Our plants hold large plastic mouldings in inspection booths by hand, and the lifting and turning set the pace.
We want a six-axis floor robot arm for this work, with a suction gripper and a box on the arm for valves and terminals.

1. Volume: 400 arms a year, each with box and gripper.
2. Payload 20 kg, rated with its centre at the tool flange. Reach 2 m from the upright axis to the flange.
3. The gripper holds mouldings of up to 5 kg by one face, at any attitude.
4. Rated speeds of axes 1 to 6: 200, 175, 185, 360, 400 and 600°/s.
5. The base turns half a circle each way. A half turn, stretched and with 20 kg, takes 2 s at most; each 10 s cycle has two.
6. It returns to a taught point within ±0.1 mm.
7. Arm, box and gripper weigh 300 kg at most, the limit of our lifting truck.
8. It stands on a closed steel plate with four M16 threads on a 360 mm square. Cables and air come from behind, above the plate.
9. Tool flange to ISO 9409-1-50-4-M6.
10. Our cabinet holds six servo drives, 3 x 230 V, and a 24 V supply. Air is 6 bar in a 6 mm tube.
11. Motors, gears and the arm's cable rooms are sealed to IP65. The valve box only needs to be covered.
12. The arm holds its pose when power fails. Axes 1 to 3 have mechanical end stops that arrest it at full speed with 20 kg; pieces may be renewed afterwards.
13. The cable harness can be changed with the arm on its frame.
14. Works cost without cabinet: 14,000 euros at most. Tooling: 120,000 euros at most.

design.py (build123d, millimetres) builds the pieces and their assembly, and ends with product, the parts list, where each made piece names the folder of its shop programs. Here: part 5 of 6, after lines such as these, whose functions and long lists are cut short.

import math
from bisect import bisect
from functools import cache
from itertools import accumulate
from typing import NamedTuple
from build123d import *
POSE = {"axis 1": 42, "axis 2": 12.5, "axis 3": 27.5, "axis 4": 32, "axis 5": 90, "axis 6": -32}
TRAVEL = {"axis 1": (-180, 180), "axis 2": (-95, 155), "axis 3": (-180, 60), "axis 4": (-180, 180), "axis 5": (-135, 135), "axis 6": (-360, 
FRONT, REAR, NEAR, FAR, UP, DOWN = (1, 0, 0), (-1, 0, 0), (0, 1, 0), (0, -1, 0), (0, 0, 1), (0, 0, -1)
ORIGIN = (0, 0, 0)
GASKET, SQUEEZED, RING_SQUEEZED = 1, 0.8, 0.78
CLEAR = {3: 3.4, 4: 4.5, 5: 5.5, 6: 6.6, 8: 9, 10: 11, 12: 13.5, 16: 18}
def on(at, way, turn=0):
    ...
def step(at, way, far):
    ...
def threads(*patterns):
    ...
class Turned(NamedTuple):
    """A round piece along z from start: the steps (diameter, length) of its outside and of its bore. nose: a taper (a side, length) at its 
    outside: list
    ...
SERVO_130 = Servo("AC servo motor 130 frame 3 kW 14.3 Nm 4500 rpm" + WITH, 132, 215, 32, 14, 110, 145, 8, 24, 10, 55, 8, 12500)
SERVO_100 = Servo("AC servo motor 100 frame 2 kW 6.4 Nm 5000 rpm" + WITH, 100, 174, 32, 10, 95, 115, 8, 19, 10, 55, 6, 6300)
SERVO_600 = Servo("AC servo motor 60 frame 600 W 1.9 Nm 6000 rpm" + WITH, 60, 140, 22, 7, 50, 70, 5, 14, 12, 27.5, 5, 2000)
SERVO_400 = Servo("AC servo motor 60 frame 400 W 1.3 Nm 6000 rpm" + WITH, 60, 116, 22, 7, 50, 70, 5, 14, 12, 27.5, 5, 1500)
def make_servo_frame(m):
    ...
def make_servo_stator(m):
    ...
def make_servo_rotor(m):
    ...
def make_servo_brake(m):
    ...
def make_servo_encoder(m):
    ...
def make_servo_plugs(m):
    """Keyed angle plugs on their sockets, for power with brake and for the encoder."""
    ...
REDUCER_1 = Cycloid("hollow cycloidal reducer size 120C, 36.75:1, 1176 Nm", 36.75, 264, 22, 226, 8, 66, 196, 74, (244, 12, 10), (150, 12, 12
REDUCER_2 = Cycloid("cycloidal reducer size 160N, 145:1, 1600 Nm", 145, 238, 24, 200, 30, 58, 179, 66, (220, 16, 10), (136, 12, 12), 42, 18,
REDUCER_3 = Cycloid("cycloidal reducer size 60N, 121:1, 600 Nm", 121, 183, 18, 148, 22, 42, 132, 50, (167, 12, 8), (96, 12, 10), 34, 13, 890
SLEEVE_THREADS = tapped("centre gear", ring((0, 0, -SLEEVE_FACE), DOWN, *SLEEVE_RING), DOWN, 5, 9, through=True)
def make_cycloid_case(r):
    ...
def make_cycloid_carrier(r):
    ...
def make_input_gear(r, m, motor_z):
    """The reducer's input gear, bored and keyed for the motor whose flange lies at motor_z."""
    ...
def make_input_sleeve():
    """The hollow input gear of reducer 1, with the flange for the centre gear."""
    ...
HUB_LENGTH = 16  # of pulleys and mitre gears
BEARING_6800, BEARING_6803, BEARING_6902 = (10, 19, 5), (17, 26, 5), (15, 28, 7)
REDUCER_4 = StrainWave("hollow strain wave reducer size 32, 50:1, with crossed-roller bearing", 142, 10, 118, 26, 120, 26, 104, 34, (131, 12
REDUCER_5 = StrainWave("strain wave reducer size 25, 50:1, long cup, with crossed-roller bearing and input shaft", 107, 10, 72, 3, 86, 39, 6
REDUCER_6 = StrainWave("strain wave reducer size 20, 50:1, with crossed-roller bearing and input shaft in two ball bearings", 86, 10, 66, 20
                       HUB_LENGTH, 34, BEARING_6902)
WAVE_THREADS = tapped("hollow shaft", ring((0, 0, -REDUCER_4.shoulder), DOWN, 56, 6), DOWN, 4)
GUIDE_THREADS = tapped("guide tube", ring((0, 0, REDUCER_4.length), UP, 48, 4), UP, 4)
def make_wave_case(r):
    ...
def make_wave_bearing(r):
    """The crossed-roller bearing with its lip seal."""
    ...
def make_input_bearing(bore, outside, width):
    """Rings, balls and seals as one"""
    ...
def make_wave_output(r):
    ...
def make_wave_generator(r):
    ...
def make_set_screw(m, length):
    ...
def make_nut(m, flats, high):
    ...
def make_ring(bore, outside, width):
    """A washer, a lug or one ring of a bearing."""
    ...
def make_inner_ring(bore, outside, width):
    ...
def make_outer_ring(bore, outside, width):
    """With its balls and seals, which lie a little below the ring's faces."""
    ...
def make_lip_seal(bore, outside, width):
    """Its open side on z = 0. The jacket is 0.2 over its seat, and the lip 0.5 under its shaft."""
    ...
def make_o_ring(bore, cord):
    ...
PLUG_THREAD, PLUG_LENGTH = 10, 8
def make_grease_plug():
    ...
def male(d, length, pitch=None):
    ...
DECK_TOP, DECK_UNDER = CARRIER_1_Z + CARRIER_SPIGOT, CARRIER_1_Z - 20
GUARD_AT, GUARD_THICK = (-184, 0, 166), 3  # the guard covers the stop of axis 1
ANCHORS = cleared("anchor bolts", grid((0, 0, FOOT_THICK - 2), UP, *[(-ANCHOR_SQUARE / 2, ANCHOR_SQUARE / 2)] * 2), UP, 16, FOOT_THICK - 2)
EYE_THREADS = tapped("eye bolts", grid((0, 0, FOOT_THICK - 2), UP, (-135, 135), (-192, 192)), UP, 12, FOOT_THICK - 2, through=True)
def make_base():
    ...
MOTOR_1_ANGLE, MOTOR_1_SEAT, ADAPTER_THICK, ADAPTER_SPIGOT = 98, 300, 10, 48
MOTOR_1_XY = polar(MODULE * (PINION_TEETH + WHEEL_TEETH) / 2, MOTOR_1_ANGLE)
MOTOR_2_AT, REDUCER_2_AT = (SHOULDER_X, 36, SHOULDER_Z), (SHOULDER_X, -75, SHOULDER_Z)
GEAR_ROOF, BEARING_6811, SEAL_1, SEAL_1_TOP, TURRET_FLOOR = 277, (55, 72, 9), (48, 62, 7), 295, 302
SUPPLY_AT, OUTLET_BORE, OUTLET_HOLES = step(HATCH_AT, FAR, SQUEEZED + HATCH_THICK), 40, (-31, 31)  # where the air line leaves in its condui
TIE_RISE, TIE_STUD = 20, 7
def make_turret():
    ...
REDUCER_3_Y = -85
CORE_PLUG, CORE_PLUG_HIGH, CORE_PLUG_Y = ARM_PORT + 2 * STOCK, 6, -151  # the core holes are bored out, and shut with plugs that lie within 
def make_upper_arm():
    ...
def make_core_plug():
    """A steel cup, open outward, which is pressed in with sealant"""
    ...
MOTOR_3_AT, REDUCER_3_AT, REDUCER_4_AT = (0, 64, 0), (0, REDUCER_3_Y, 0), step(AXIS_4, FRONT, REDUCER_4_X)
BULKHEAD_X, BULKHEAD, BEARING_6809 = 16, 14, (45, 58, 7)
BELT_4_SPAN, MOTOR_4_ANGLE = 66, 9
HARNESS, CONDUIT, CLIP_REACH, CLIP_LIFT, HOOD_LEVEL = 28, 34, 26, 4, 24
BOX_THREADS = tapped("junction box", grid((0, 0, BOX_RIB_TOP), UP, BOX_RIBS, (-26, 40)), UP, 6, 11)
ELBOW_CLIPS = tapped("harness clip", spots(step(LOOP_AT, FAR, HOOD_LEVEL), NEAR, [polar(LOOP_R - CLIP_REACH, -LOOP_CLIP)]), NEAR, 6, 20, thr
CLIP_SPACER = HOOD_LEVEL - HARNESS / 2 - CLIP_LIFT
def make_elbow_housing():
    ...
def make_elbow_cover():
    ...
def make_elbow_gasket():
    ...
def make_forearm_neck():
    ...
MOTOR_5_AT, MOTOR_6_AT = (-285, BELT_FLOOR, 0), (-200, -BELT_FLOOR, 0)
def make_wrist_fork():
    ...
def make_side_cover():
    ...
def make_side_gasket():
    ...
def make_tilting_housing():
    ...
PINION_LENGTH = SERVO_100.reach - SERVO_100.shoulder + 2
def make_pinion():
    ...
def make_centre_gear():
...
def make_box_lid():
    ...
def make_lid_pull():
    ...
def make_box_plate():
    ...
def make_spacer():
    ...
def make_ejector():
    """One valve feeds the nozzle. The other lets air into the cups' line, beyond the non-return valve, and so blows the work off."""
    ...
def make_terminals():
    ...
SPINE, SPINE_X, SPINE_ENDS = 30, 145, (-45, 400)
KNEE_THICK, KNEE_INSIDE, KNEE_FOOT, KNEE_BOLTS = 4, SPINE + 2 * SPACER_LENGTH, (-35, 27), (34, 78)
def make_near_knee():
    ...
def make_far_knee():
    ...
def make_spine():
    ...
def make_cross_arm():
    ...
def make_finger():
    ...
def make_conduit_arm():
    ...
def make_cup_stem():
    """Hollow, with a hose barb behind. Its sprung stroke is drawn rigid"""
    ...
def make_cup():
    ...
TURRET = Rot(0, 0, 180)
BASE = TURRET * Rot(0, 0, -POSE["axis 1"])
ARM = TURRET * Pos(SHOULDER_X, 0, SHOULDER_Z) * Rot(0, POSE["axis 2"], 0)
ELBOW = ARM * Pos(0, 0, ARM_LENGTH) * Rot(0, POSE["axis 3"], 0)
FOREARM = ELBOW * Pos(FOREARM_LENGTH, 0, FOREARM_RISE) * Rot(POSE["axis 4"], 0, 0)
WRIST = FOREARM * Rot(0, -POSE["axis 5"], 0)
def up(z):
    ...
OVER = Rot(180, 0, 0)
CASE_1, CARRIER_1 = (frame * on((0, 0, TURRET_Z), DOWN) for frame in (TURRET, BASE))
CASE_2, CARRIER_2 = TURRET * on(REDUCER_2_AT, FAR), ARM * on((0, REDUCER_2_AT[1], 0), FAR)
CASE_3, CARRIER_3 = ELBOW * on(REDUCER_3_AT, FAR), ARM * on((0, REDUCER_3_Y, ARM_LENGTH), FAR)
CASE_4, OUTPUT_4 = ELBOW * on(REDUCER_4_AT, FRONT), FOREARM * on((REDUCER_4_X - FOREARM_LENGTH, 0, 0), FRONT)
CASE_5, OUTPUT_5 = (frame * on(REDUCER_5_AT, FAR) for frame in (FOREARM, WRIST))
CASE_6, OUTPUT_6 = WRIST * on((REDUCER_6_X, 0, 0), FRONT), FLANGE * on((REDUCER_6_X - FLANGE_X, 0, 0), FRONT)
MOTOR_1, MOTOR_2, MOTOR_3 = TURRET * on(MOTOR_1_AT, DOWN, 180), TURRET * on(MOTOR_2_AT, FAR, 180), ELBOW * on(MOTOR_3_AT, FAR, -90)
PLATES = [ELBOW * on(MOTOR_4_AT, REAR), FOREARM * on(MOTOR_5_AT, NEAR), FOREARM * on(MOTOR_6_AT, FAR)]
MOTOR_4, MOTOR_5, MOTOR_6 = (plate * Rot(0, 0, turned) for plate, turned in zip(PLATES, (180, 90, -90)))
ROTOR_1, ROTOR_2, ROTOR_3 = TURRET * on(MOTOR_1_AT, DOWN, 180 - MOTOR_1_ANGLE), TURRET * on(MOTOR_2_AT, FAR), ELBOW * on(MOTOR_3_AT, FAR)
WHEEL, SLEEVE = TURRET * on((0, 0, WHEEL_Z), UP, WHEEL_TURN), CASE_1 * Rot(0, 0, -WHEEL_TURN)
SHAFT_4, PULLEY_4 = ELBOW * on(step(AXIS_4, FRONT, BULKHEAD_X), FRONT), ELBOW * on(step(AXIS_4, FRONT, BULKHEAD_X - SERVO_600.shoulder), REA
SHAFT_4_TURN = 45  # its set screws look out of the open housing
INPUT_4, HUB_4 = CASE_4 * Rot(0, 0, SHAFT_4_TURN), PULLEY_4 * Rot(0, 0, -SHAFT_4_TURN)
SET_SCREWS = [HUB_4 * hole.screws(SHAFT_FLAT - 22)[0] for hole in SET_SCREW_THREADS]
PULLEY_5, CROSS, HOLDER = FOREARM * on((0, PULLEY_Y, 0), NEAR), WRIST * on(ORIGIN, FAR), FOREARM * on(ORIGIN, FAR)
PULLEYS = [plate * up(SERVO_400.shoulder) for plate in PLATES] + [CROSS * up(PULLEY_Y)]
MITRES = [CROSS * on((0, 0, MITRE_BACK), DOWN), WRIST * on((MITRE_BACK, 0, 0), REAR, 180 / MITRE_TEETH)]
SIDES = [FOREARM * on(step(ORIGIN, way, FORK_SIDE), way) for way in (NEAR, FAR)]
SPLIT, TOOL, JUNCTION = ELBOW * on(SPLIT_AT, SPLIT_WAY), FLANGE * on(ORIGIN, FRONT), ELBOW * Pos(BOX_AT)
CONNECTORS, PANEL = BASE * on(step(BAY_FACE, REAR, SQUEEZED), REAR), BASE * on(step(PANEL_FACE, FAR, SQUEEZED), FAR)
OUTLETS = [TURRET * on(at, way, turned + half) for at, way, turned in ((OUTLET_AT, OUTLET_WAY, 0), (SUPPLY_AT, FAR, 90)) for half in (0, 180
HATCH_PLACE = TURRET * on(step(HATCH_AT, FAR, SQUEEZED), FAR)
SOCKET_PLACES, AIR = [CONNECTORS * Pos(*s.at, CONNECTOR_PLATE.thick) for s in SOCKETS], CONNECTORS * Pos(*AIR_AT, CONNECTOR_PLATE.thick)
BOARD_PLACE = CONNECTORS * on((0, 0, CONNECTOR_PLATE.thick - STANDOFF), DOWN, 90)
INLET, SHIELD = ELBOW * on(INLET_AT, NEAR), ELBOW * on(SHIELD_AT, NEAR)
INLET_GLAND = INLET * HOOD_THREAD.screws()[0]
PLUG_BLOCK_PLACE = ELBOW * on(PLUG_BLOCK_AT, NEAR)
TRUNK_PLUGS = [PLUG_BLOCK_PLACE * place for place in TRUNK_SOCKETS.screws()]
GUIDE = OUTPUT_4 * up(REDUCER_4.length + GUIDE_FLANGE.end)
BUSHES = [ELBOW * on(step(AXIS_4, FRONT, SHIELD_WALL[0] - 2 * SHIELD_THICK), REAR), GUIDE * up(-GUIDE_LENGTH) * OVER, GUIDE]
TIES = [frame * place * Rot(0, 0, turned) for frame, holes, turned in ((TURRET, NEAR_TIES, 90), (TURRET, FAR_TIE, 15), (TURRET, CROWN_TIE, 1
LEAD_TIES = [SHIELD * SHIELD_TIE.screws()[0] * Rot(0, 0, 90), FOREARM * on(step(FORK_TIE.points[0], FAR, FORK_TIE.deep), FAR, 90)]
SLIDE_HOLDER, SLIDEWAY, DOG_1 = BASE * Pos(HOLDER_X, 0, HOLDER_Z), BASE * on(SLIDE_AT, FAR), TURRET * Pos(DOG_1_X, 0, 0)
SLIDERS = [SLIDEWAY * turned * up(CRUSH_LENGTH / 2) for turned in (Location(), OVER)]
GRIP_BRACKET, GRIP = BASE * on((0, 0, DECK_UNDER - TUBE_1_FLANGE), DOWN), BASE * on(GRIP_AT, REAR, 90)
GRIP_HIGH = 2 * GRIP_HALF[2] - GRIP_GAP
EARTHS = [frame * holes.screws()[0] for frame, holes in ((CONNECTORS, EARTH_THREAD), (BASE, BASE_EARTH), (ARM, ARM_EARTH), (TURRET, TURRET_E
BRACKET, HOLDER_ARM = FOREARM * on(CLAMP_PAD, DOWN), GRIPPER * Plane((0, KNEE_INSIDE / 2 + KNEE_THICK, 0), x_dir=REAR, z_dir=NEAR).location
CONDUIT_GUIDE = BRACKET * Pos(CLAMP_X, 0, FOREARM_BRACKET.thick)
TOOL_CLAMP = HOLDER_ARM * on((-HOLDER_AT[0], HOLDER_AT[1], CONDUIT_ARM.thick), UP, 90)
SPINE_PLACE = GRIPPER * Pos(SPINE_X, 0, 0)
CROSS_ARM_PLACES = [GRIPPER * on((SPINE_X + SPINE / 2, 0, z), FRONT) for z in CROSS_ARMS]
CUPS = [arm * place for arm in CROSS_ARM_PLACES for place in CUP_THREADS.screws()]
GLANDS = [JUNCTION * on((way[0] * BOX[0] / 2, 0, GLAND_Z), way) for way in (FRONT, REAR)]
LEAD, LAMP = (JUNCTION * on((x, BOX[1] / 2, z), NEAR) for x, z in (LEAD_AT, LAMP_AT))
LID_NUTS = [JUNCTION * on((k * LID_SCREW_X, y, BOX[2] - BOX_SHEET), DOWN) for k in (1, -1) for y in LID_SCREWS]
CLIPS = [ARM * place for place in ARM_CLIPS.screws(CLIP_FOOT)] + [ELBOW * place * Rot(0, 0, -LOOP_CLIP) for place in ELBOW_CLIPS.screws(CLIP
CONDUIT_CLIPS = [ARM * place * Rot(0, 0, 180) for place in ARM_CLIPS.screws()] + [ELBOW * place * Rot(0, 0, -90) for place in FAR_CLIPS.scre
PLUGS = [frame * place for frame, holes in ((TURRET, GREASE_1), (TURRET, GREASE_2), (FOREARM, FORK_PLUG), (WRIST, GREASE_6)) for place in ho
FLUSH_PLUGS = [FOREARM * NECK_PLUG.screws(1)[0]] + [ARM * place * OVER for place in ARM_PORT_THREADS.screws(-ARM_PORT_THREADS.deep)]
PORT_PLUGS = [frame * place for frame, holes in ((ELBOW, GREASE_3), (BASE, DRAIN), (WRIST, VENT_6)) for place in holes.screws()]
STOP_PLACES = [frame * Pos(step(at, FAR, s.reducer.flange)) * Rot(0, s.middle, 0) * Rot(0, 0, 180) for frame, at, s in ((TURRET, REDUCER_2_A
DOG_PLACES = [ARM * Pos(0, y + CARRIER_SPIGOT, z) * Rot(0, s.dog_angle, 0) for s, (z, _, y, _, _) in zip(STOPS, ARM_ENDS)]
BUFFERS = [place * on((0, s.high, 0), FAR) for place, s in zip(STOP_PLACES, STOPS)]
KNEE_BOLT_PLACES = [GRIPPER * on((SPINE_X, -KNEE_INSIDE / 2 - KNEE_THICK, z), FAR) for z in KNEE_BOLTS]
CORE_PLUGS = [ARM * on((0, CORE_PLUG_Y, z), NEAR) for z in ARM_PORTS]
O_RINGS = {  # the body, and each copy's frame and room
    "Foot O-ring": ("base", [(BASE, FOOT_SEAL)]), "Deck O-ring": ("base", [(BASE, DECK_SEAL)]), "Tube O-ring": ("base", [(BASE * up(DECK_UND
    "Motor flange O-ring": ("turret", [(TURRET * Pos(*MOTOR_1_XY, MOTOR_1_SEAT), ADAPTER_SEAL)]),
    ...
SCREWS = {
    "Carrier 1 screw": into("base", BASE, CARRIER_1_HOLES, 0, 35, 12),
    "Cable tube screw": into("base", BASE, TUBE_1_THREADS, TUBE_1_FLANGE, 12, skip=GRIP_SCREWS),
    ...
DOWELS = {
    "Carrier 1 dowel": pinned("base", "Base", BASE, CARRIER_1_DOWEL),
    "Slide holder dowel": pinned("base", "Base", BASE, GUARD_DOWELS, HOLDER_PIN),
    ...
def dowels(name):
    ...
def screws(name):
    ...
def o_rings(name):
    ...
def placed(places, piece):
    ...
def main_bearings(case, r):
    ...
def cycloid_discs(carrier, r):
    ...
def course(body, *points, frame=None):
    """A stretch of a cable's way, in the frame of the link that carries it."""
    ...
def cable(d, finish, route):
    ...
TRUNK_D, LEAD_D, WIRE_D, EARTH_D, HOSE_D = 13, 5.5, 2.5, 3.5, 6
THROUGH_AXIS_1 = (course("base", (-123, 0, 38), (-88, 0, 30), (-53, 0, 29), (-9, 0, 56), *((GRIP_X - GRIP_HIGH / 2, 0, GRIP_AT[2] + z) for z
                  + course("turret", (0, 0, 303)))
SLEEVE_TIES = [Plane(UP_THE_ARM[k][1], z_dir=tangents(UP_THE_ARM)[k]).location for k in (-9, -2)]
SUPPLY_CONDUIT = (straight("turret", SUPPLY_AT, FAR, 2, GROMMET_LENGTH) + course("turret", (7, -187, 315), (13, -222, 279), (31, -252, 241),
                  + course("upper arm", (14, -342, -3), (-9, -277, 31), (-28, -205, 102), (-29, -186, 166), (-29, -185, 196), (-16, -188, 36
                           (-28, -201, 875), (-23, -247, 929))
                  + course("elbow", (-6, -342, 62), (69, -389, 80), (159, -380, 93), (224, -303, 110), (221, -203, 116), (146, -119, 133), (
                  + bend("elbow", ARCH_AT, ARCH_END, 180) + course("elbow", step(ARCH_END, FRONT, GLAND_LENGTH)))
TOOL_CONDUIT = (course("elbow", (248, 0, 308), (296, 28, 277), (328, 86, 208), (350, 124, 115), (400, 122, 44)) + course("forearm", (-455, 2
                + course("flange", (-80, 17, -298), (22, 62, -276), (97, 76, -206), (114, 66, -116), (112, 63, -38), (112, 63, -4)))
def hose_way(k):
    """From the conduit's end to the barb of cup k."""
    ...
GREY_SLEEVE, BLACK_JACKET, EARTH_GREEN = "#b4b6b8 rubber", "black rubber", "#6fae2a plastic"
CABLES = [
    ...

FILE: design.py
    cable(EARTH_D, EARTH_GREEN, course("base", (-266, 48, 62), (-246, 52, 72), (-242, 54, 104), (-258, 54, 120), (-279, 54, 121))),
    cable(EARTH_D, EARTH_GREEN, course("base", (-266, -48, 62), (-236, -50, 64), (-186, -36, 98), (-134, -6, 112), (-100, 0, 116), (-72, 0, 124), (-56, 0, 136))),
    cable(EARTH_D, EARTH_GREEN, course("turret", (56, 172, 300), (34, 166, 314), (6, 153, 310), (-10, 148, 292))),
    cable(EARTH_D, EARTH_GREEN, course("upper arm", (18, -236, 98), (6, -200, 92), (1, -176, 82), (0, -163, 72))),
    cable(EARTH_D, EARTH_GREEN, course("elbow", (97, 147, 171), (87, 144, 175), (82, 134, 177), (84, 124, 176))),
    cable(HOSE_D, "#2f6fd0 plastic", course("base", (-274, 54, 104), (-244, 53, 101), (-184, 24, 66)) + THROUGH_AXIS_1 + course("turret", (4, -12, 328), (10, -40, 341), step(SUPPLY_AT, FAR, 2))),
    cable(CONDUIT, "#24272c plastic", SUPPLY_CONDUIT), cable(CONDUIT, "#24272c plastic", TOOL_CONDUIT),
    cable(7, BLACK_JACKET, course("elbow", (4, 30, 278), (14, 52, 296), (33, 78, 291), (37, 98, 288), (39, 118, 288), (60, 140, 287), (104, 150, 274), (148, 150, 238), (186, 149, 197), (198, 149, 164), (187, 146, 142), (167, 145, 135), (158, 145, 135), (140, 145, 135))),
    *(cable(d, finish, course("elbow", *points, frame=JUNCTION)) for d, finish, points in (
        (HOSE_D, "#2f6fd0 plastic", [(-174, 0, GLAND_Z), (-152, 0, GLAND_Z), (-110, -18, 62), (-50, -56, 48), (-1, -62, 40)]),
        (8, "#2f6fd0 plastic", [(81, -62, 40), (108, -52, 46), (128, -18, 57), (152, -3, 61), (174, 0, GLAND_Z)]),
        (4, BLACK_JACKET, [(-50, 7, 30), (-42, -4, 62), (0, -28, 84), (40, -52, 70)]),
        (4, BLACK_JACKET, [(-42, 7, 30), (-28, 2, 62), (24, -22, 84), (67, -52, 70)]),
        (4, BLACK_JACKET, [(-34, 7, 30), (-20, 4, 52), (14, -20, 56), (36, -50, 44)]),
        (3, BLACK_JACKET, [(-82, 33, 30), (-82, 44, 44), (-81, 58, 30), (-80, 77, 16)]))),
    # The 8 mm vacuum line runs inside the conduit, to a six-way push-in branch in its end; neither is drawn there
    # Hoses of 6 x 4 are pushed over the stems' 5 mm barbs.
    *(cable(HOSE_D, "#1d3350 plastic", hose_way(k)) for k in range(len(CUPS))),
]


if __name__ == "__main__":
    assembly = Compound(children=[
        BASE * make_base(),  # Base-1
        *placed([BASE * place for place in EYE_THREADS.screws()], make_eye_bolt()),  # Eye bolt
        BASE * Pos(GUARD_AT) * make_guard(),  # Guard-1
        SLIDE_HOLDER * make_slide_holder(),  # Slide holder-1
        SLIDE_HOLDER * Pos(KEEPER_AT) * make_slide_keeper(),  # Slide keeper-1
        *placed(SLIDERS, make_slider()),  # Slider
        SLIDEWAY * make_crush_tube(),  # Crush tube-1
        GRIP_BRACKET * make_clamp_bracket(),  # Clamp bracket-1
        *placed([GRIP, GRIP * up(GRIP_HIGH) * OVER], make_clamp_half()),  # Harness clamp
        BASE * up(DECK_UNDER) * make_cable_tube(),  # Cable tube-1
        CONNECTORS * up(-(GASKET + SQUEEZED) / 2) * make_plate_gasket(),  # Plate gasket-1
        CONNECTORS * make_connector_plate(),  # Connector plate-1
        SOCKET_PLACES[0] * make_socket(POWER_SOCKET),  # Power socket-1
        SOCKET_PLACES[1] * make_socket(SIGNAL_SOCKET),  # Signal socket-1
        AIR * make_air_union(),  # Air union-1
        AIR * OVER * up(CONNECTOR_PLATE.thick) * Rot(0, 0, 30) * make_nut(AIR_THREAD, 17, 4),  # Air union nut-1
        *placed([CONNECTORS * place * OVER for place in STANDOFF_HOLES.screws()], make_ring(3, STANDOFF_HOLES.d, STANDOFF)),  # Standoff
        BOARD_PLACE * make_battery_board(),  # Battery board-1
        PANEL * up(-(GASKET + SQUEEZED) / 2) * make_panel_gasket(),  # Panel gasket-1
        PANEL * make_battery_panel(),  # Battery panel-1
        PANEL * OVER * make_foam_pad(),  # Foam pad-1
        PANEL * up(-PAD_SQUEEZED - CELL_D - BATTERY_STRAP.thick) * make_battery_strap(),  # Battery strap-1
        *placed([PANEL * on((0, k * (CELL_D / 2 + 0.1), -PAD_SQUEEZED - CELL_D / 2), FRONT) for k in (1, -1)], make_cell()),  # Cell
        TURRET * make_turret(),  # Turret-1
        DOG_1 * make_turret_dog(),  # Turret dog-1
        *placed(OUTLETS, make_outlet()),  # Outlet
        OUTLETS[0] * make_harness_grommet(),  # Harness grommet-1
        OUTLETS[2] * make_conduit_grommet(),  # Conduit grommet-1
        HATCH_PLACE * up(-(GASKET + SQUEEZED) / 2) * make_hatch_gasket(),  # Hatch gasket-1
        HATCH_PLACE * make_hatch(),  # Hatch-1
        TURRET * up(SEAL_1_TOP - SEAL_1[2]) * make_lip_seal(*SEAL_1),  # Tube seal-1
        TURRET * up(GEAR_ROOF) * make_outer_ring(*BEARING_6811),  # Bearing 6811 outer-1
        TURRET * up(GEAR_ROOF) * make_inner_ring(*BEARING_6811),  # Bearing 6811 inner-1
        WHEEL * make_centre_gear(),  # Centre gear-1
        ROTOR_1 * up(SERVO_100.shoulder) * make_pinion(),  # Pinion-1
        ROTOR_1 * up(SERVO_100.shoulder + PINION_LENGTH) * make_ring(6.6, 26, 2),  # Pinion washer-1
        TURRET * Pos(*MOTOR_1_XY, MOTOR_1_SEAT) * make_motor_flange(),  # Motor flange-1
        CASE_1 * make_cycloid_case(REDUCER_1),  # Reducer 1 case-1
        *main_bearings(CASE_1, REDUCER_1),  # Reducer 1 main bearing
        CARRIER_1 * make_cycloid_carrier(REDUCER_1),  # Reducer 1 carrier-1
        *cycloid_discs(CARRIER_1, REDUCER_1),  # Reducer 1 disc
        SLEEVE * make_input_sleeve(),  # Reducer 1 input-1
        CASE_1 * up(REDUCER_1.o_ring[2]) * make_o_ring(*REDUCER_1.o_ring[:2]),  # O-ring 1-1
        CASE_2 * make_cycloid_case(REDUCER_2),  # Reducer 2 case-1
        *main_bearings(CASE_2, REDUCER_2),  # Reducer 2 main bearing
        CARRIER_2 * make_cycloid_carrier(REDUCER_2),  # Reducer 2 carrier-1
        *cycloid_discs(CARRIER_2, REDUCER_2),  # Reducer 2 disc
        CASE_2 * make_input_gear(REDUCER_2, SERVO_130, REDUCER_2_AT[1] - MOTOR_2_AT[1]),  # Reducer 2 input-1
        CASE_2 * up(REDUCER_2.o_ring[2]) * make_o_ring(*REDUCER_2.o_ring[:2]),  # O-ring 2-1
        CASE_3 * make_cycloid_case(REDUCER_3),  # Reducer 3 case-1
        *main_bearings(CASE_3, REDUCER_3),  # Reducer 3 main bearing
        CARRIER_3 * make_cycloid_carrier(REDUCER_3),  # Reducer 3 carrier-1
        *cycloid_discs(CARRIER_3, REDUCER_3),  # Reducer 3 disc
        CASE_3 * make_input_gear(REDUCER_3, SERVO_100, REDUCER_3_Y - MOTOR_3_AT[1]),  # Reducer 3 input-1
        CASE_3 * up(REDUCER_3.o_ring[2]) * make_o_ring(*REDUCER_3.o_ring[:2]),  # O-ring 3-1
        CASE_4 * make_wave_case(REDUCER_4),  # Reducer 4 case-1
        CASE_4 * make_wave_bearing(REDUCER_4),  # Reducer 4 bearing-1
        OUTPUT_4 * make_wave_output(REDUCER_4),  # Reducer 4 flexspline-1
        INPUT_4 * make_wave_generator(REDUCER_4),  # Reducer 4 generator-1
        CASE_5 * make_wave_case(REDUCER_5),  # Reducer 5 case-1
        CASE_5 * make_wave_bearing(REDUCER_5),  # Reducer 5 bearing-1
        OUTPUT_5 * make_wave_output(REDUCER_5),  # Reducer 5 flexspline-1
        CASE_5 * make_wave_generator(REDUCER_5),  # Reducer 5 generator-1
        CASE_5 * up(REDUCER_5.input_bearing_z) * make_input_bearing(*REDUCER_5.input_bearing),  # Reducer 5 input bearing-1
        OUTPUT_5 * up(REDUCER_5.cup[2]) * make_input_bearing(*BEARING_6800),  # Reducer 5 tail bearing-1
        CASE_6 * make_wave_case(REDUCER_6),  # Reducer 6 case-1
        CASE_6 * make_wave_bearing(REDUCER_6),  # Reducer 6 bearing-1
        OUTPUT_6 * make_wave_output(REDUCER_6),  # Reducer 6 flexspline-1
        CASE_6 * Rot(0, 0, -180 / MITRE_TEETH) * make_wave_generator(REDUCER_6),  # Reducer 6 generator-1
        CASE_6 * up(REDUCER_6.input_bearing_z) * make_input_bearing(*REDUCER_6.input_bearing),  # Reducer 6 input bearing-1
        OUTPUT_6 * up(REDUCER_6.cup[2]) * make_input_bearing(*BEARING_6800),  # Reducer 6 tail bearing-1
        MOTOR_2 * make_servo_frame(SERVO_130),  # Servo 3 kW frame-1
        MOTOR_2 * make_servo_stator(SERVO_130),  # Servo 3 kW stator-1
        ROTOR_2 * make_servo_rotor(SERVO_130),  # Servo 3 kW rotor-1
        MOTOR_2 * make_servo_brake(SERVO_130),  # Servo 3 kW brake-1
        MOTOR_2 * make_servo_encoder(SERVO_130),  # Servo 3 kW encoder-1
        MOTOR_2 * make_servo_plugs(SERVO_130),  # Servo 3 kW plugs-1
        *placed([MOTOR_1, MOTOR_3], make_servo_frame(SERVO_100)),  # Servo 2 kW frame
        *placed([MOTOR_1, MOTOR_3], make_servo_stator(SERVO_100)),  # Servo 2 kW stator
        *placed([ROTOR_1, ROTOR_3], make_servo_rotor(SERVO_100)),  # Servo 2 kW rotor
        *placed([MOTOR_1, MOTOR_3], make_servo_brake(SERVO_100)),  # Servo 2 kW brake
        *placed([MOTOR_1, MOTOR_3], make_servo_encoder(SERVO_100)),  # Servo 2 kW encoder
        *placed([MOTOR_1, MOTOR_3], make_servo_plugs(SERVO_100)),  # Servo 2 kW plugs
        MOTOR_4 * make_servo_frame(SERVO_600),  # Servo 600 W frame-1
        MOTOR_4 * make_servo_stator(SERVO_600),  # Servo 600 W stator-1
        PLATES[0] * make_servo_rotor(SERVO_600),  # Servo 600 W rotor-1
        MOTOR_4 * make_servo_brake(SERVO_600),  # Servo 600 W brake-1
        MOTOR_4 * make_servo_encoder(SERVO_600),  # Servo 600 W encoder-1
        MOTOR_4 * make_servo_plugs(SERVO_600),  # Servo 600 W plugs-1
        *placed([MOTOR_5, MOTOR_6], make_servo_frame(SERVO_400)),  # Servo 400 W frame
        *placed([MOTOR_5, MOTOR_6], make_servo_stator(SERVO_400)),  # Servo 400 W stator
        *placed([PLATES[1], PLATES[2]], make_servo_rotor(SERVO_400)),  # Servo 400 W rotor
        *placed([MOTOR_5, MOTOR_6], make_servo_brake(SERVO_400)),  # Servo 400 W brake
        *placed([MOTOR_5, MOTOR_6], make_servo_encoder(SERVO_400)),  # Servo 400 W encoder
        *placed([MOTOR_5, MOTOR_6], make_servo_plugs(SERVO_400)),  # Servo 400 W plugs
        *placed(PLUGS, make_grease_plug()),  # Grease plug
        STOP_PLACES[0] * make_shoulder_stop(),  # Shoulder stop-1
        STOP_PLACES[1] * make_elbow_stop(),  # Elbow stop-1
        BUFFERS[0] * make_shoulder_buffer(),  # Shoulder buffer-1
        BUFFERS[1] * make_elbow_buffer(),  # Elbow buffer-1
        ARM * make_upper_arm(),  # Upper arm-1
        *placed(CORE_PLUGS, make_core_plug()),  # Core plug
        DOG_PLACES[0] * make_shoulder_dog(),  # Shoulder dog-1
        DOG_PLACES[1] * make_elbow_dog(),  # Elbow dog-1
        *placed(CLIPS, make_clip(HARNESS)),  # Harness clip
        ELBOW * ELBOW_CLIPS.screws()[0] * make_ring(CLEAR[6], 14, CLIP_SPACER),  # Clip spacer-1
        *placed(CONDUIT_CLIPS, make_clip(CONDUIT)),  # Conduit clip
        *placed(TIES, make_tie(6, TIE_STUD, HARNESS + 1, TIE_RISE)),  # Harness tie
        *placed(LEAD_TIES, make_tie(5, 5, 15.5, LEAD_TIE_RISE)),  # Lead tie
        *placed(SLEEVE_TIES, make_ring(HARNESS, HARNESS + 3, 5)),  # Sleeve tie
        ELBOW * make_elbow_housing(),  # Elbow housing-1
        SPLIT * up((SQUEEZED - GASKET) / 2) * make_elbow_gasket(),  # Elbow gasket-1
        SPLIT * up(SQUEEZED) * make_elbow_cover(),  # Elbow cover-1
        *placed(PORT_PLUGS, make_set_screw(PLUG_THREAD, PLUG_LENGTH)),  # Port plug
        INLET * up((SQUEEZED - GASKET) / 2) * make_inlet_gasket(),  # Inlet gasket-1
        INLET * make_inlet(),  # Inlet-1
        INLET_GLAND * make_gland(16, 20, 16, 7.2),  # Inlet gland-1
        INLET * make_inlet_grommet(),  # Inlet grommet-1
        PLUG_BLOCK_PLACE * make_plug_block(),  # Plug block-1
        *placed(TRUNK_PLUGS, make_trunk_plug()),  # Trunk plug
        SHIELD * make_pulley_shield(),  # Pulley shield-1
        *placed(BUSHES, make_bush()),  # Bush
        SHAFT_4 * Rot(0, 0, SHAFT_4_TURN) * make_hollow_shaft(),  # Hollow shaft-1
        SHAFT_4 * make_outer_ring(*BEARING_6809),  # Bearing 6809 outer-1
        SHAFT_4 * make_inner_ring(*BEARING_6809),  # Bearing 6809 inner-1
        HUB_4 * make_hollow_pulley(),  # Hollow pulley-1
        *placed(SET_SCREWS, make_set_screw(4, 8)),  # Set screw
        *placed(PLATES, make_motor_plate()),  # Motor plate
        *placed(PULLEYS, make_motor_pulley()),  # Motor pulley
        PULLEY_5 * make_wrist_pulley(),  # Wrist pulley-1

        *placed([place * up(HUB_LENGTH) for place in PULLEYS + [PULLEY_5]], make_pulley_disc()),  # Pulley disc
        PULLEY_4 * Rot(0, 0, -MOTOR_4_ANGLE) * make_belt(TEETH_4, BELT_4_SPAN),  # Belt 4-1
        PULLEY_5 * Rot(0, 0, 180) * make_belt(TEETH_5, -MOTOR_5_AT[0]),  # Belt 5-1
        HOLDER * up(PULLEY_Y) * Rot(0, 0, 180) * make_belt(MOTOR_TEETH, -MOTOR_6_AT[0]),  # Belt 6-1
        OUTPUT_4 * up(REDUCER_4.length) * make_guide_flange(),  # Guide flange-1
        GUIDE * make_guide_tube(),  # Guide tube-1
        FOREARM * make_forearm_neck(),  # Forearm neck-1
        *placed(FLUSH_PLUGS, make_set_screw(PLUG_THREAD, PLUG_LENGTH)),  # Flush plug
        FOREARM * make_wrist_fork(),  # Wrist fork-1
        *placed([side * up((SQUEEZED - GASKET) / 2) for side in SIDES], make_side_gasket()),  # Side gasket
        *placed([side * up(SQUEEZED) for side in SIDES], make_side_cover()),  # Side cover
        HOLDER * make_bearing_holder(),  # Bearing holder-1
        HOLDER * up(HOLDER_START) * make_lip_seal(*SEAL_5),  # Wrist seal-1
        HOLDER * up(SUPPORT_Z) * make_outer_ring(*BEARING_6808),  # Bearing 6808 outer-1
        HOLDER * up(SUPPORT_Z) * make_inner_ring(*BEARING_6808),  # Bearing 6808 inner-1
        WRIST * make_tilting_housing(),  # Tilting housing-1
        CROSS * make_trunnion(),  # Trunnion-1
        CROSS * make_cross_shaft(),  # Cross shaft-1
        CROSS * up(MITRE_SEAT + BEARING_6902[2]) * make_lip_seal(*SEAL_6),  # Cross shaft seal-1
        *placed([CROSS * up(z) for z in (MITRE_SEAT, PULLEY_Y - BEARING_6902[2])], make_outer_ring(*BEARING_6902)),  # Bearing 6902 outer
        *placed([CROSS * up(z) for z in (MITRE_SEAT, PULLEY_Y - BEARING_6902[2])], make_inner_ring(*BEARING_6902)),  # Bearing 6902 inner
        CROSS * on(CROSS_SHAFT_WORK[0].at, FRONT) * make_key(MITRE_BORE),  # Mitre key-1
        CROSS * on(CROSS_SHAFT_WORK[1].at, FRONT) * make_key(SERVO_400.shaft),  # Pulley key-1
        *placed(MITRES, make_mitre_gear()),  # Mitre gear
        *placed([place * up(-SHIM) for place in MITRES], make_shim()),  # Mitre shim
        *placed([place * up(HUB_LENGTH) for place in MITRES], make_ring(4.3, 16, 1.5)),  # Mitre washer
        TOOL * make_tool_flange(),  # Tool flange-1
        BRACKET * make_forearm_bracket(),  # Forearm bracket-1
        TOOL_CLAMP * make_conduit_clamp(),  # Conduit clamp-1
        CONDUIT_GUIDE * make_conduit_clamp(guide=True),  # Conduit guide-1
        *placed([ELBOW * place for place in BOX_THREADS.screws()] + [bolt * OVER * up(KNEE_THICK + z) for bolt in KNEE_BOLT_PLACES for z in (0, SPACER_LENGTH + SPINE)], make_spacer()),  # Spacer
        JUNCTION * up(-BOX_PLATE_THICK) * make_box_plate(),  # Box plate-1
        JUNCTION * make_junction_box(),  # Junction box-1
        JUNCTION * up(BOX[2] + BOX_SHEET) * OVER * make_box_lid(),  # Box lid-1
        JUNCTION * Pos(*PULL_AT, BOX[2] + BOX_SHEET) * make_lid_pull(),  # Lid pull-1
        *placed(LID_NUTS, turned_piece(Turned([(5.4, 0.9), (7.9, 2)], [(4, 2.9)], -0.9, 0.1))),  # Lid nut
        JUNCTION * Pos(*EJECTOR_AT, BOX_SHEET) * make_ejector(),  # Ejector-1
        JUNCTION * Pos(*TERMINALS_AT, BOX_SHEET) * make_terminals(),  # Terminals-1
        *placed(GLANDS, make_gland(40, 46, GLAND_LENGTH, CONDUIT + 0.5)),  # Conduit gland
        *placed([gland * OVER * up(BOX_SHEET) for gland in GLANDS], make_nut(40, 48, 6)),  # Conduit gland nut
        LEAD * make_gland(20, 30, 18, 9),  # Lead gland-1
        LEAD * OVER * up(BOX_SHEET) * make_nut(20, 26, 5),  # Lead gland nut-1
        LAMP * make_lamp(),  # Lamp-1
        LAMP * OVER * up(BOX_SHEET) * make_nut(12, 15, 3),  # Lamp nut-1
        TOOL * make_near_knee(),  # Near knee-1
        TOOL * make_far_knee(),  # Far knee-1
        SPINE_PLACE * make_spine(),  # Spine-1
        *placed(CROSS_ARM_PLACES, make_cross_arm()),  # Cross arm
        *placed(CUPS, make_cup_stem()),  # Cup stem
        *placed(CUPS, make_cup()),  # Cup
        CROSS_ARM_PLACES[0] * up(-SPINE) * Rot(0, 180, 0) * make_finger(),  # Finger-1
        HOLDER_ARM * make_conduit_arm(),  # Conduit arm-1
        *placed([BASE * place for place in ANCHORS.screws()], make_anchor_bolt()),  # Anchor bolt
        *placed(EARTHS, make_ring(4.3, 8, 1)),  # Earth lug
        *o_rings("Foot O-ring"),  # Foot O-ring
        *o_rings("Deck O-ring"),  # Deck O-ring
        *o_rings("Tube O-ring"),  # Tube O-ring
        *o_rings("Motor flange O-ring"),  # Motor flange O-ring
        *o_rings("Motor 1 O-ring"),  # Motor 1 O-ring
        *o_rings("Motor 2 O-ring"),  # Motor 2 O-ring
        *o_rings("Carrier 2 O-ring"),  # Carrier 2 O-ring
        *o_rings("Carrier 3 O-ring"),  # Carrier 3 O-ring
        *o_rings("Motor 3 O-ring"),  # Motor 3 O-ring
        *o_rings("Case 4 O-ring"),  # Case 4 O-ring
        *o_rings("Neck O-ring"),  # Neck O-ring
        *o_rings("Fork O-ring"),  # Fork O-ring
        *o_rings("Cheek O-ring"),  # Cheek O-ring
        *o_rings("Output 5 O-ring"),  # Output 5 O-ring
        *o_rings("Trunnion O-ring"),  # Trunnion O-ring
        *o_rings("Case 6 O-ring"),  # Case 6 O-ring
        *dowels("Carrier 1 dowel"),  # Carrier 1 dowel
        *dowels("Slide holder dowel"),  # Slide holder dowel
        *dowels("Case 1 dowel"),  # Case 1 dowel
        *dowels("Shoulder stop dowel"),  # Shoulder stop dowel
        *dowels("Carrier 2 dowel"),  # Carrier 2 dowel
        *dowels("Carrier 3 dowel"),  # Carrier 3 dowel
        *dowels("Shoulder dog dowel"),  # Shoulder dog dowel
        *dowels("Elbow dog dowel"),  # Elbow dog dowel
        *dowels("Elbow stop dowel"),  # Elbow stop dowel
        *dowels("Case 4 dowel"),  # Case 4 dowel
        *dowels("Output 4 dowel"),  # Output 4 dowel
        *dowels("Fork dowel"),  # Fork dowel
        *dowels("Case 5 dowel"),  # Case 5 dowel
        *dowels("Output 5 dowel"),  # Output 5 dowel
        *dowels("Case 6 dowel"),  # Case 6 dowel
        *dowels("Output 6 dowel"),  # Output 6 dowel
        *screws("Earth screw"),  # Earth screw
        *screws("Base earth screw"),  # Base earth screw
        *screws("Arm earth screw"),  # Arm earth screw
        *screws("Turret earth screw"),  # Turret earth screw
        *screws("Elbow earth screw"),  # Elbow earth screw
        *screws("Fork earth screw"),  # Fork earth screw
        *screws("Harness clamp screw"),  # Harness clamp screw
        *screws("Turret dog screw"),  # Turret dog screw
        *screws("Plug block screw"),  # Plug block screw
        *screws("Shield screw"),  # Shield screw
        *screws("Supply screw"),  # Supply screw
        *screws("Carrier 1 screw"),  # Carrier 1 screw
        *screws("Cable tube screw"),  # Cable tube screw
        *screws("Guard screw"),  # Guard screw
        *screws("Keeper screw"),  # Keeper screw
        *screws("Clamp bracket screw"),  # Clamp bracket screw
        *screws("Hatch screw"),  # Hatch screw
        *screws("Connector plate screw"),  # Connector plate screw
        *screws("Socket screw"),  # Socket screw
        *screws("Board screw"),  # Board screw
        *screws("Battery panel screw"),  # Battery panel screw
        *screws("Strap screw"),  # Strap screw
        *screws("Case 1 screw"),  # Case 1 screw
        *screws("Centre gear screw"),  # Centre gear screw
        *screws("Motor 1 screw"),  # Motor 1 screw
        *screws("Pinion screw"),  # Pinion screw
        *screws("Case 2 screw"),  # Case 2 screw
        *screws("Shoulder stop screw"),  # Shoulder stop screw
        *screws("Shoulder dog screw"),  # Shoulder dog screw
        *screws("Motor 2 screw"),  # Motor 2 screw
        *screws("Input gear 2 screw"),  # Input gear 2 screw
        *screws("Outlet screw"),  # Outlet screw
        *screws("Carrier 2 screw"),  # Carrier 2 screw
        *screws("Carrier 3 screw"),  # Carrier 3 screw
        *screws("Arm clip screw"),  # Arm clip screw
        *screws("Case 3 screw"),  # Case 3 screw
        *screws("Elbow stop screw"),  # Elbow stop screw
        *screws("Elbow dog screw"),  # Elbow dog screw
        *screws("Motor 3 screw"),  # Motor 3 screw
        *screws("Input gear 3 screw"),  # Input gear 3 screw
        *screws("Case 4 screw"),  # Case 4 screw
        *screws("Hollow shaft screw"),  # Hollow shaft screw
        *screws("Motor 4 screw"),  # Motor 4 screw
        *screws("Plate 4 screw"),  # Plate 4 screw
        *screws("Elbow cover screw"),  # Elbow cover screw
        *screws("Elbow cover front screw"),  # Elbow cover front screw
        *screws("Inlet screw"),  # Inlet screw
        *screws("Elbow clip screw"),  # Elbow clip screw
        *screws("Conduit clip screw"),  # Conduit clip screw
        *screws("Box screw"),  # Box screw
        *screws("Fitting screw"),  # Fitting screw
        *screws("Lid screw"),  # Lid screw
        *screws("Guide flange screw"),  # Guide flange screw
        *screws("Output 4 screw"),  # Output 4 screw
        *screws("Fork screw"),  # Fork screw
        *screws("Case 5 screw"),  # Case 5 screw
        *screws("Holder screw"),  # Holder screw
        *screws("Motor 5 screw"),  # Motor 5 screw
        *screws("Motor 6 screw"),  # Motor 6 screw
        *screws("Plate 5 screw"),  # Plate 5 screw
        *screws("Plate 6 screw"),  # Plate 6 screw
        *screws("Near cover screw"),  # Near cover screw
        *screws("Far cover screw"),  # Far cover screw
        *screws("Bracket screw"),  # Bracket screw
        *screws("Forearm clamp screw"),  # Forearm clamp screw
        *screws("Cross mitre screw"),  # Cross mitre screw
        *screws("Input mitre screw"),  # Input mitre screw
        *screws("Output 5 screw"),  # Output 5 screw
        *screws("Trunnion screw"),  # Trunnion screw
        *screws("Case 6 screw"),  # Case 6 screw
        *screws("Tool flange screw"),  # Tool flange screw
        *screws("Knee screw"),  # Knee screw
        *screws("Knee bolt"),  # Knee bolt
        *screws("Conduit arm bolt"),  # Conduit arm bolt
        *screws("Cross arm bolt"),  # Cross arm bolt
        *screws("Finger bolt"),  # Finger bolt
        *screws("Gripper clamp screw"),  # Gripper clamp screw
        *screws("Pulley 4 screw"),  # Pulley 4 screw
        *screws("Pulley 5 screw"),  # Pulley 5 screw
        *screws("Pulley 6 screw"),  # Pulley 6 screw
        *screws("Pulley cross screw"),  # Pulley cross screw
        *screws("Pulley wrist screw"),  # Pulley wrist screw
    ])

    WHITE, BLACK = "#f1f2f0 paint", "#17181b paint"
    MADE = {
        "Base": ("ductile iron", BLACK), "Turret": ("ductile iron", WHITE), "Upper arm": ("ductile iron", WHITE),
        **dict.fromkeys(["Elbow housing", "Elbow cover", "Forearm neck", "Wrist fork", "Side cover", "Tilting housing"], ("aluminium A356", WHITE)),
        **dict.fromkeys(["Pinion", "Centre gear"], ("case-hardening steel 16MnCr5", "steel")),
        **dict.fromkeys(["Hollow shaft", "Cross shaft", "Trunnion", "Cable tube", "Shoulder stop", "Elbow stop", "Shoulder dog", "Elbow dog", "Slider"], ("steel C45", "blackened steel")),
        **dict.fromkeys(["Tool flange", "Slide holder", "Turret dog"], ("alloy steel 42CrMo4", "blackened steel")),
        **dict.fromkeys(["Motor flange", "Motor pulley", "Wrist pulley", "Hollow pulley", "Bearing holder", "Guide flange", "Spacer", "Cross arm"], ("aluminium 6061-T6", "aluminium")),
        **dict.fromkeys(["Guide tube", "Spine", "Crush tube"], ("aluminium 6063-T6", "aluminium")),
        **dict.fromkeys(["Near knee", "Far knee"], ("aluminium 5052-H32", "aluminium")),
        **dict.fromkeys(["Motor plate", "Connector plate", "Forearm bracket", "Box plate", "Conduit arm"], ("mild steel S235", "zinc steel")),
        **dict.fromkeys(["Pulley disc", "Pulley shield", "Clamp bracket"], ("steel DC01", "zinc steel")), **dict.fromkeys(["Battery strap", "Slide keeper"], ("steel DC01", BLACK)),
        **dict.fromkeys(["Junction box", "Box lid"], ("steel DC01", "#c9ced0 paint")),
        "Guard": ("steel DC01", WHITE), "Hatch": ("mild steel S235", WHITE), "Battery panel": ("steel DC01", BLACK), "Finger": ("mild steel S235", BLACK),
        **dict.fromkeys(["Plate gasket", "Panel gasket", "Hatch gasket", "Elbow gasket", "Inlet gasket", "Side gasket"], ("rubber NBR", "#b9bcbc rubber")),
        "Battery board": ("FR4", "green"),
        **dict.fromkeys(["Shoulder buffer", "Elbow buffer"], ("TPU", "black rubber")),
    }
    SERVOS = {"Servo 3 kW": SERVO_130, "Servo 2 kW": SERVO_100, "Servo 600 W": SERVO_600, "Servo 400 W": SERVO_400}
    SERVO_PARTS = {"frame": (0.24, BLACK, "aluminium"), "stator": (0.43, "copper", "steel"), "rotor": (0.2, "steel", "steel"), "brake": (0.09, "blackened steel", "steel"),
                   "encoder": (0.02, "black plastic", "PA6-GF30"), "plugs": (0.02, "black plastic", "PA6-GF30")}
    CYCLOIDS, WAVES = {1: REDUCER_1, 2: REDUCER_2, 3: REDUCER_3}, {4: REDUCER_4, 5: REDUCER_5, 6: REDUCER_6}

    def bought(name, finish, grams, material="steel", **more):
        return {"bought": name, "finish": finish, "material": material, "grams": round(grams, 1), **more}

    def female(d, length, pitch):
        return [{"male": False, "d": d, "pitch": pitch, "from": ORIGIN, "to": (0, 0, length)}]

    pieces = {name: {"folder": name.lower().replace(" ", "_"), "material": material, "finish": finish} for name, (material, finish) in MADE.items()}
    pieces |= {name: {"bought": f"{'ISO7380' if s.button else 'ISO4762'} M{s.m}x{s.length}"} for name, s in SCREWS.items()}
    pieces |= {name: {"bought": f"ORING {seal.bore}x{seal.cord}"} for name, (_, [(_, seal), *_]) in O_RINGS.items()}
    pieces |= {name: bought(f"hardened {'diamond locating pin' if p.diamond else 'dowel pin ISO 8734'} {p.d}x{p.length}", "steel", (0.005 if p.diamond else 0.0061) * p.d ** 2 * p.length) for name, p in DOWELS.items()}
    for name, m in SERVOS.items():
        pieces |= {f"{name} {part}": bought(m.title, finish, share * m.grams, material) for part, (share, finish, material) in SERVO_PARTS.items()}
        pieces[f"{name} rotor"]["threads"] = threads(m.end_thread)
    for k, r in CYCLOIDS.items():
        pieces |= {f"Reducer {k} {part}": bought(r.title, finish, share * r.grams) for part, share, finish in
                   (("case", 0.3, "blackened steel"), ("main bearing", 0.05, "chrome"), ("carrier", 0.39, "steel"), ("disc", 0.08, "blackened steel"), ("input", 0.05, "steel"))}
        pieces[f"Reducer {k} carrier"]["threads"] = threads(r.carrier_threads)
        pieces[f"O-ring {k}"] = {"bought": f"ORING {r.o_ring[0]}x{r.o_ring[1]}"}
    pieces["Reducer 1 input"]["threads"] = threads(SLEEVE_THREADS)
    for k, r in WAVES.items():
        pieces |= {f"Reducer {k} {part}": bought(r.title, finish, share * r.grams) for part, share, finish in
                   [("case", 0.47, "blackened steel"), ("bearing", 0.06, "chrome"), ("flexspline", 0.29, "steel")]
                   + ([("generator", 0.165, "steel"), ("input bearing", 0.01, "chrome"), ("tail bearing", 0.005, "chrome")] if r.boss else [("generator", 0.18, "steel")])}
        pieces[f"Reducer {k} flexspline"]["threads"] = threads(r.output_threads, *([GUIDE_THREADS] if r.bore else []))
        pieces[f"Reducer {k} generator"]["threads"] = threads(WAVE_THREADS if r.bore else r.end_thread)
    for number, size, grams in ((6811, BEARING_6811, 83), (6809, BEARING_6809, 40), (6808, BEARING_6808, 33)):
        title = "sealed ball bearing {} {}x{}x{}".format(number, *size)
        pieces |= {f"Bearing {number} outer": bought(title, "chrome", 0.65 * grams), f"Bearing {number} inner": bought(title, "chrome", 0.35 * grams)}
    pieces |= {
        "Bearing 6902 outer": {"bought": "BEARING 6902"}, "Bearing 6902 inner": {"bought": "BEARING 6902"},  # the 2RS kind
        "Cross shaft seal": bought("radial lip seal 18x26x4 FKM", "black rubber", 2, "rubber FKM"), "Mitre shim": bought("notched shim ring 12x19, from a set of 0.3 to 0.7", "steel", 0.6),
        "Tube seal": bought("radial lip seal 48x62x7 FKM", "black rubber", 15, "rubber FKM"), "Wrist seal": bought("radial lip seal 45x58x7 FKM", "black rubber", 13, "rubber FKM"),
        "Belt 4": bought("toothed belt HTD 295-5M-9", "black rubber", 10, "rubber CR"), "Belt 5": bought("toothed belt HTD 720-5M-9", "black rubber", 25, "rubber CR"),
        "Belt 6": bought("toothed belt HTD 520-5M-9", "black rubber", 18, "rubber CR"),
        "Mitre gear": bought("spiral mitre bevel gear module 1.5, 20 teeth, case-hardened and ground, bore 12 with keyway", "steel", 45),
        "Mitre washer": bought("shaft end washer 4.3x16x1.5", "steel", 2), "Pinion washer": bought("shaft end washer 6.6x26x2", "steel", 8),
        "Mitre key": bought("parallel key DIN 6885 A 4x4x12", "steel", 1.4), "Pulley key": bought("parallel key DIN 6885 A 5x5x12", "steel", 2.1),
        "Set screw": {"bought": "ISO4026 M4x8"}, "Standoff": {"bought": f"STANDOFF M3x{STANDOFF}"}, "Lid nut": {"bought": "CLINCH M4"},
        "Anchor bolt": bought("flange bolt M16 into the cell's frame", "blackened steel", 100), "Earth lug": bought("serrated ring terminal M4, 4 mm2", "tin", 0.3, "copper"),
        "Eye bolt": bought("eye bolt DIN 580 M12", "zinc steel", 180, threads=male(12, 20.5)),
        "Grease plug": bought("screw plug M10 with sealing ring", "zinc steel", 8, threads=male(PLUG_THREAD, PLUG_LENGTH)),
        "Flush plug": bought("flush screw plug M10", "brass", 4, "brass", threads=male(PLUG_THREAD, PLUG_LENGTH)),
        "Port plug": bought("flush screw plug M10", "zinc steel", 4, threads=male(PLUG_THREAD, PLUG_LENGTH)),
        "Core plug": bought(f"press-in steel core plug {CORE_PLUG}x{CORE_PLUG_HIGH}", "zinc steel", 63),
        "Power socket": bought("heavy-duty connector size 24B, bulkhead housing with six keyed modules: 4 x 70 A, 8 x 40 A, 12 x 16 A and earth, 500 V", "#8d9296 paint", 380, "aluminium"),
        "Signal socket": bought("heavy-duty connector size 16B, bulkhead housing with keyed insert, 72 poles, 250 V 10 A", "#8d9296 paint", 270, "aluminium"),
        "Air union": bought("push-in bulkhead union M14x1 for 6 mm tube", "chrome", 28, "brass", threads=male(AIR_THREAD, 20, 1)),
        "Air union nut": bought("lock nut M14x1", "chrome", 3, "brass", threads=female(AIR_THREAD, 4, 1)),
        "Cell": bought("lithium thionyl chloride primary cell ER18505 3.6 V 4 Ah with leads and plug", "#1d62b5 plastic", 30),
        "Foam pad": bought("self-adhesive EPDM foam strip 34x3, 75 long", "black rubber", 1, "foam"),
        "Outlet": bought("half of a split flanged outlet NW34 with strain relief", "#d9dadb plastic", 23, "PA6"),
        "Inlet": bought("junction hood with an open mouth for a slit grommet, and an M16 way", "aluminium", 230, "aluminium", threads=[threads(HOOD_THREAD)[0] | {"pitch": 1.5}]),
        "Inlet gland": bought("cable gland M16x1.5", "brass", 22, "brass", threads=male(16, 9, 1.5)),
        "Inlet grommet": bought("slit cable grommet for 3 x 13 mm", "#b9bcbc rubber", 13, "rubber NBR"),
        "Harness grommet": bought("slit sealing insert NW34 for 5 x 13 mm", "#b9bcbc rubber", 14, "rubber NBR"),
        "Conduit grommet": bought("slit sealing insert NW34 for 34 mm conduit", "#b9bcbc rubber", 7, "rubber NBR"),
        "Plug block": bought("angled connector block with three keyed sockets M16 and eight leads, 250 V 16 A", "#9a9d9f plastic", 55, "PA6", threads=[t | {"pitch": 0.75} for t in threads(TRUNK_SOCKETS)]),
        "Trunk plug": bought("keyed round plug M16x0.75, 19 across, 250 V 16 A", "chrome", 22, "brass", threads=male(TRUNK_SOCKETS.d, TRUNK_THREAD, 0.75)),
        "Harness clamp": bought("clamp half DIN 3015-1 group 5, bore 35", "black plastic", 30, "PA6"),
        "Bush": bought("press-in edge bush 29 / 22", "black plastic", 3, "PA6"),
        "Harness tie": bought("cable tie on a screw-in mount M6", "black plastic", 6, "PA6", threads=male(6, TIE_STUD)),
        "Sleeve tie": bought("cable tie 5 wide", "black plastic", 1, "PA6"),
        "Lead tie": bought("cable tie on a screw-in mount M5", "#e4e5e2 plastic", 3, "PA6", threads=male(5, 5)),
        "Conduit clip": bought("cushioned loop clip 35 mm", "black plastic", 21),
        "Conduit guide": bought("sliding conduit guide NW34", "black plastic", 50, "PA6"),
        "Harness clip": bought("cushioned loop clip 29 mm", "black plastic", 18), "Clip spacer": bought("spacer sleeve 6.6x14x6", "aluminium", 2, "aluminium"),
        "Conduit clamp": bought("conduit clamp NW34", "black plastic", 55, "PA6"),
        "Conduit gland": bought("conduit gland M40x1.5", "black plastic", 25, "PA6", threads=male(40, 9, 1.5)),
        "Conduit gland nut": bought("lock nut M40x1.5", "black plastic", 8, "PA6", threads=female(40, 6, 1.5)),
        "Lead gland": bought("cable gland M20x1.5", "black plastic", 12, "PA6", threads=male(20, 9, 1.5)),
        "Lead gland nut": bought("lock nut M20x1.5", "black plastic", 3, "PA6", threads=female(20, 5, 1.5)),
        "Lamp": bought("panel indicator LED 24 V 0.3 W, M12x1", "#6e1626 plastic", 8, "PC", threads=male(12, 12, 1)),
        "Lamp nut": bought("lock nut M12x1", "zinc steel", 2, threads=female(12, 3, 1)),
        "Lid pull": bought("press-in finger pull 64x24 for 1.5 sheet", "#e4e5e2 plastic", 9, "PA6"),
        "Ejector": bought("compact vacuum ejector with suction valve and blow-off valve, each 24 V 1.5 W, non-return valve and vacuum switch", "#3a3d40 plastic", 290, "PA6"),
        "Terminals": bought("terminal block, 10 ways, 24 V 6 A", "#9a9d9f plastic", 110, "PA6"),
        "Cup stem": bought("suction cup 50 on a sprung stem M8", "chrome", 45, threads=male(8, 8)), "Cup": bought("suction cup 50 on a sprung stem M8", "#27364f rubber", 12, "rubber NBR"),
    }

    def copies(*names):
        """A name without a number is that piece's first copy; (name, k, ...) gives those copies."""
        return [copy for n in names for copy in ([f"{n}-1"] if isinstance(n, str) else [f"{n[0]}-{k}" for k in n[1:]])]

    def motor(name, k, *parts):
        return [(f"{name} {part}", k) for part in parts or SERVO_PARTS]

    def housing(name, k):
        return motor(name, k, *(part for part in SERVO_PARTS if part != "rotor"))

    def case(k):
        return [f"Reducer {k} case", (f"Reducer {k} main bearing", 1, 2) if k in CYCLOIDS else f"Reducer {k} bearing"] + [f"Reducer {k} input bearing"] * (k > 4)

    def carrier(k):
        return [f"Reducer {k} carrier", (f"Reducer {k} disc", 1, 2)] if k in CYCLOIDS else [f"Reducer {k} flexspline"] + [f"Reducer {k} tail bearing"] * (k > 4)

    def reducer(k):
        return [*case(k), *carrier(k), f"Reducer {k} {'input' if k in CYCLOIDS else 'generator'}"]

    bodies = {
        "base": copies("Base", *carrier(1)),
        "turret": copies("Turret", *case(1), *case(2), "O-ring 1", "O-ring 2", *housing("Servo 2 kW", 1), *housing("Servo 3 kW", 1), "Motor flange", ("Outlet", 1, 2, 3, 4), "Hatch", "Hatch gasket", "Tube seal", "Bearing 6811 outer",
                         ("Grease plug", 1, 2, 3, 4), "Shoulder stop", "Shoulder buffer", "Turret dog", ("Harness tie", 1, 2, 3, 4), ("Earth lug", 4), "Harness grommet", "Conduit grommet"),
        "slider": copies(("Slider", 1, 2), "Crush tube"),
        "centre gear": copies("Centre gear", "Reducer 1 input", "Bearing 6811 inner"),
        "rotor 1": copies("Servo 2 kW rotor", "Pinion", "Pinion washer"),
        "rotor 2": copies("Servo 3 kW rotor", "Reducer 2 input"),
        "upper arm": copies("Upper arm", *carrier(2), *carrier(3), "Shoulder dog", "Elbow dog", ("Earth lug", 3), ("Harness clip", 1, 2), ("Conduit clip", 1, 2), ("Flush plug", 2, 3, 4, 5), ("Core plug", 1, 2)),
        "elbow": copies("Elbow housing", "Elbow gasket", "Elbow cover", *case(3), *case(4), "O-ring 3", *housing("Servo 2 kW", 2), *housing("Servo 600 W", 1), "Motor plate", "Belt 4", "Bearing 6809 outer",
                        "Inlet", "Inlet gasket", "Inlet gland", "Inlet grommet", "Plug block", ("Trunk plug", 1, 2, 3), ("Conduit clip", 3, 4), "Pulley shield", "Bush", "Lead tie", ("Harness tie", 5), ("Sleeve tie", 1, 2), ("Earth lug", 5),
                        "Clip spacer", ("Harness clip", 3), ("Port plug", 1, 2), "Elbow stop", "Elbow buffer", ("Spacer", 1, 2, 3, 4), "Box plate", "Junction box", "Box lid", "Lid pull", ("Lid nut", 1, 2, 3, 4), "Ejector", "Terminals",
                        ("Conduit gland", 1, 2), ("Conduit gland nut", 1, 2), "Lead gland", "Lead gland nut", "Lamp", "Lamp nut"),
        "rotor 3": copies(("Servo 2 kW rotor", 2), "Reducer 3 input"),
        "hollow shaft": copies("Hollow shaft", "Reducer 4 generator", "Bearing 6809 inner", "Hollow pulley", ("Set screw", 1, 2)),
        "rotor 4": copies("Servo 600 W rotor", "Motor pulley", "Pulley disc"),
        "forearm": copies("Forearm neck", "Flush plug", "Wrist fork", *carrier(4), *case(5), "Guide flange", "Guide tube", *housing("Servo 400 W", 1), *housing("Servo 400 W", 2), ("Motor plate", 2, 3), "Belt 5", "Belt 6",
                          "Bearing holder", "Wrist seal", "Bearing 6808 outer", ("Side gasket", 1, 2), ("Side cover", 1, 2), ("Grease plug", 5), "Forearm bracket", "Conduit guide",
                          ("Bush", 2, 3), ("Lead tie", 2), ("Earth lug", 6)),
        "rotor 5": copies("Servo 400 W rotor", ("Motor pulley", 2), ("Pulley disc", 2)),
        "rotor 6": copies(("Servo 400 W rotor", 2), ("Motor pulley", 3), ("Pulley disc", 3)),
        "input 5": copies("Reducer 5 generator", "Wrist pulley", ("Pulley disc", 5)),
        "wrist": copies("Tilting housing", *carrier(5), *case(6), "Trunnion", "Bearing 6808 inner", ("Bearing 6902 outer", 1, 2), "Cross shaft seal", ("Grease plug", 6), ("Port plug", 4)),
        "cross shaft": copies("Cross shaft", ("Bearing 6902 inner", 1, 2), "Mitre key", "Pulley key", "Mitre shim", "Mitre gear", "Mitre washer", ("Motor pulley", 4), ("Pulley disc", 4)),
        "input 6": copies("Reducer 6 generator", ("Mitre shim", 2), ("Mitre gear", 2), ("Mitre washer", 2)),
        "flange": copies("Tool flange", *carrier(6), "Near knee", "Far knee", "Spine", ("Spacer", 5, 6, 7, 8), ("Cross arm", 1, 2, 3), ("Cup stem", *range(1, 7)), ("Cup", *range(1, 7)), "Finger", "Conduit arm",
                         "Conduit clamp"),
    }
    for name, s in (SCREWS | DOWELS).items():
        bodies[s.body] += copies((name, *range(1, len(s.places) + 1)))
    for name, (link, rooms) in O_RINGS.items():
        bodies[link] += copies((name, *range(1, len(rooms) + 1)))

    def point(frame, at=ORIGIN):
        return [round(v, 3) for v in (frame * Pos(at)).position]

    def heading(frame, way=UP):
        return [round(v, 6) for v in (frame * Pos(way)).position - frame.position]

    def hinge(name, fixed, moves, frame, way=UP):
        travel = {"range": [end - POSE[name] for end in TRAVEL[name]]} if name in TRAVEL else {}
        return {"name": name, "type": "hinge", "on": fixed, "moves": moves, "at": point(frame), "axis": heading(frame, way), **travel}

    def put(frame, travel, *names):
        """They come from the frame's +z."""
        return {"put": [n for n in names if n[0] == "@"] + copies(*(n for n in names if n[0] != "@")), "from": heading(frame), "travel": travel}

    def round_corner(frame, moves, *names):
        return {"put": copies(*names), "path": [heading(frame, move) for move in moves]}

    def first(*names):
        return {"put": copies(*names)}

    def drive_in(name):
        s = SCREWS[name]
        return put(s.places[0], s.length + 2, (name, *range(1, len(s.places) + 1)))

    def group(name, *steps):
        return {"group": name, "steps": list(steps)}

    def lay(name, travel):
        [(frame, seal)] = O_RINGS[name][1]
        return put(frame * seal.place, travel, name)

    def press_in(name, travel=None):
        pins = DOWELS[name]
        return put(pins.places[0], travel or pins.length, (name, *range(1, len(pins.places) + 1)))

    def stop_block(name, n):
        return group(f"{name.lower()} stop", first(f"{name} stop"), put(BUFFERS[n] * OVER, 25, f"{name} buffer"))

    def earth(k, screw, travel):
        return [put(EARTHS[k - 1], travel, ("Earth lug", k)), put(EARTHS[k - 1], travel + 8, screw)]

    def stretched(name, how, k=1):
        """An O-ring is stretched over its pilot. A belt is a closed loop, slipped over its pulleys while the motor plate is slack, and not wound"""
        return {"put": copies((name, k)), "in_place": how}

    def pulley_on(place, pulley, disc, screw):
        return [put(place, 20, pulley), put(place, 5, ("Pulley disc", disc)), drive_in(f"Pulley {screw} screw")]
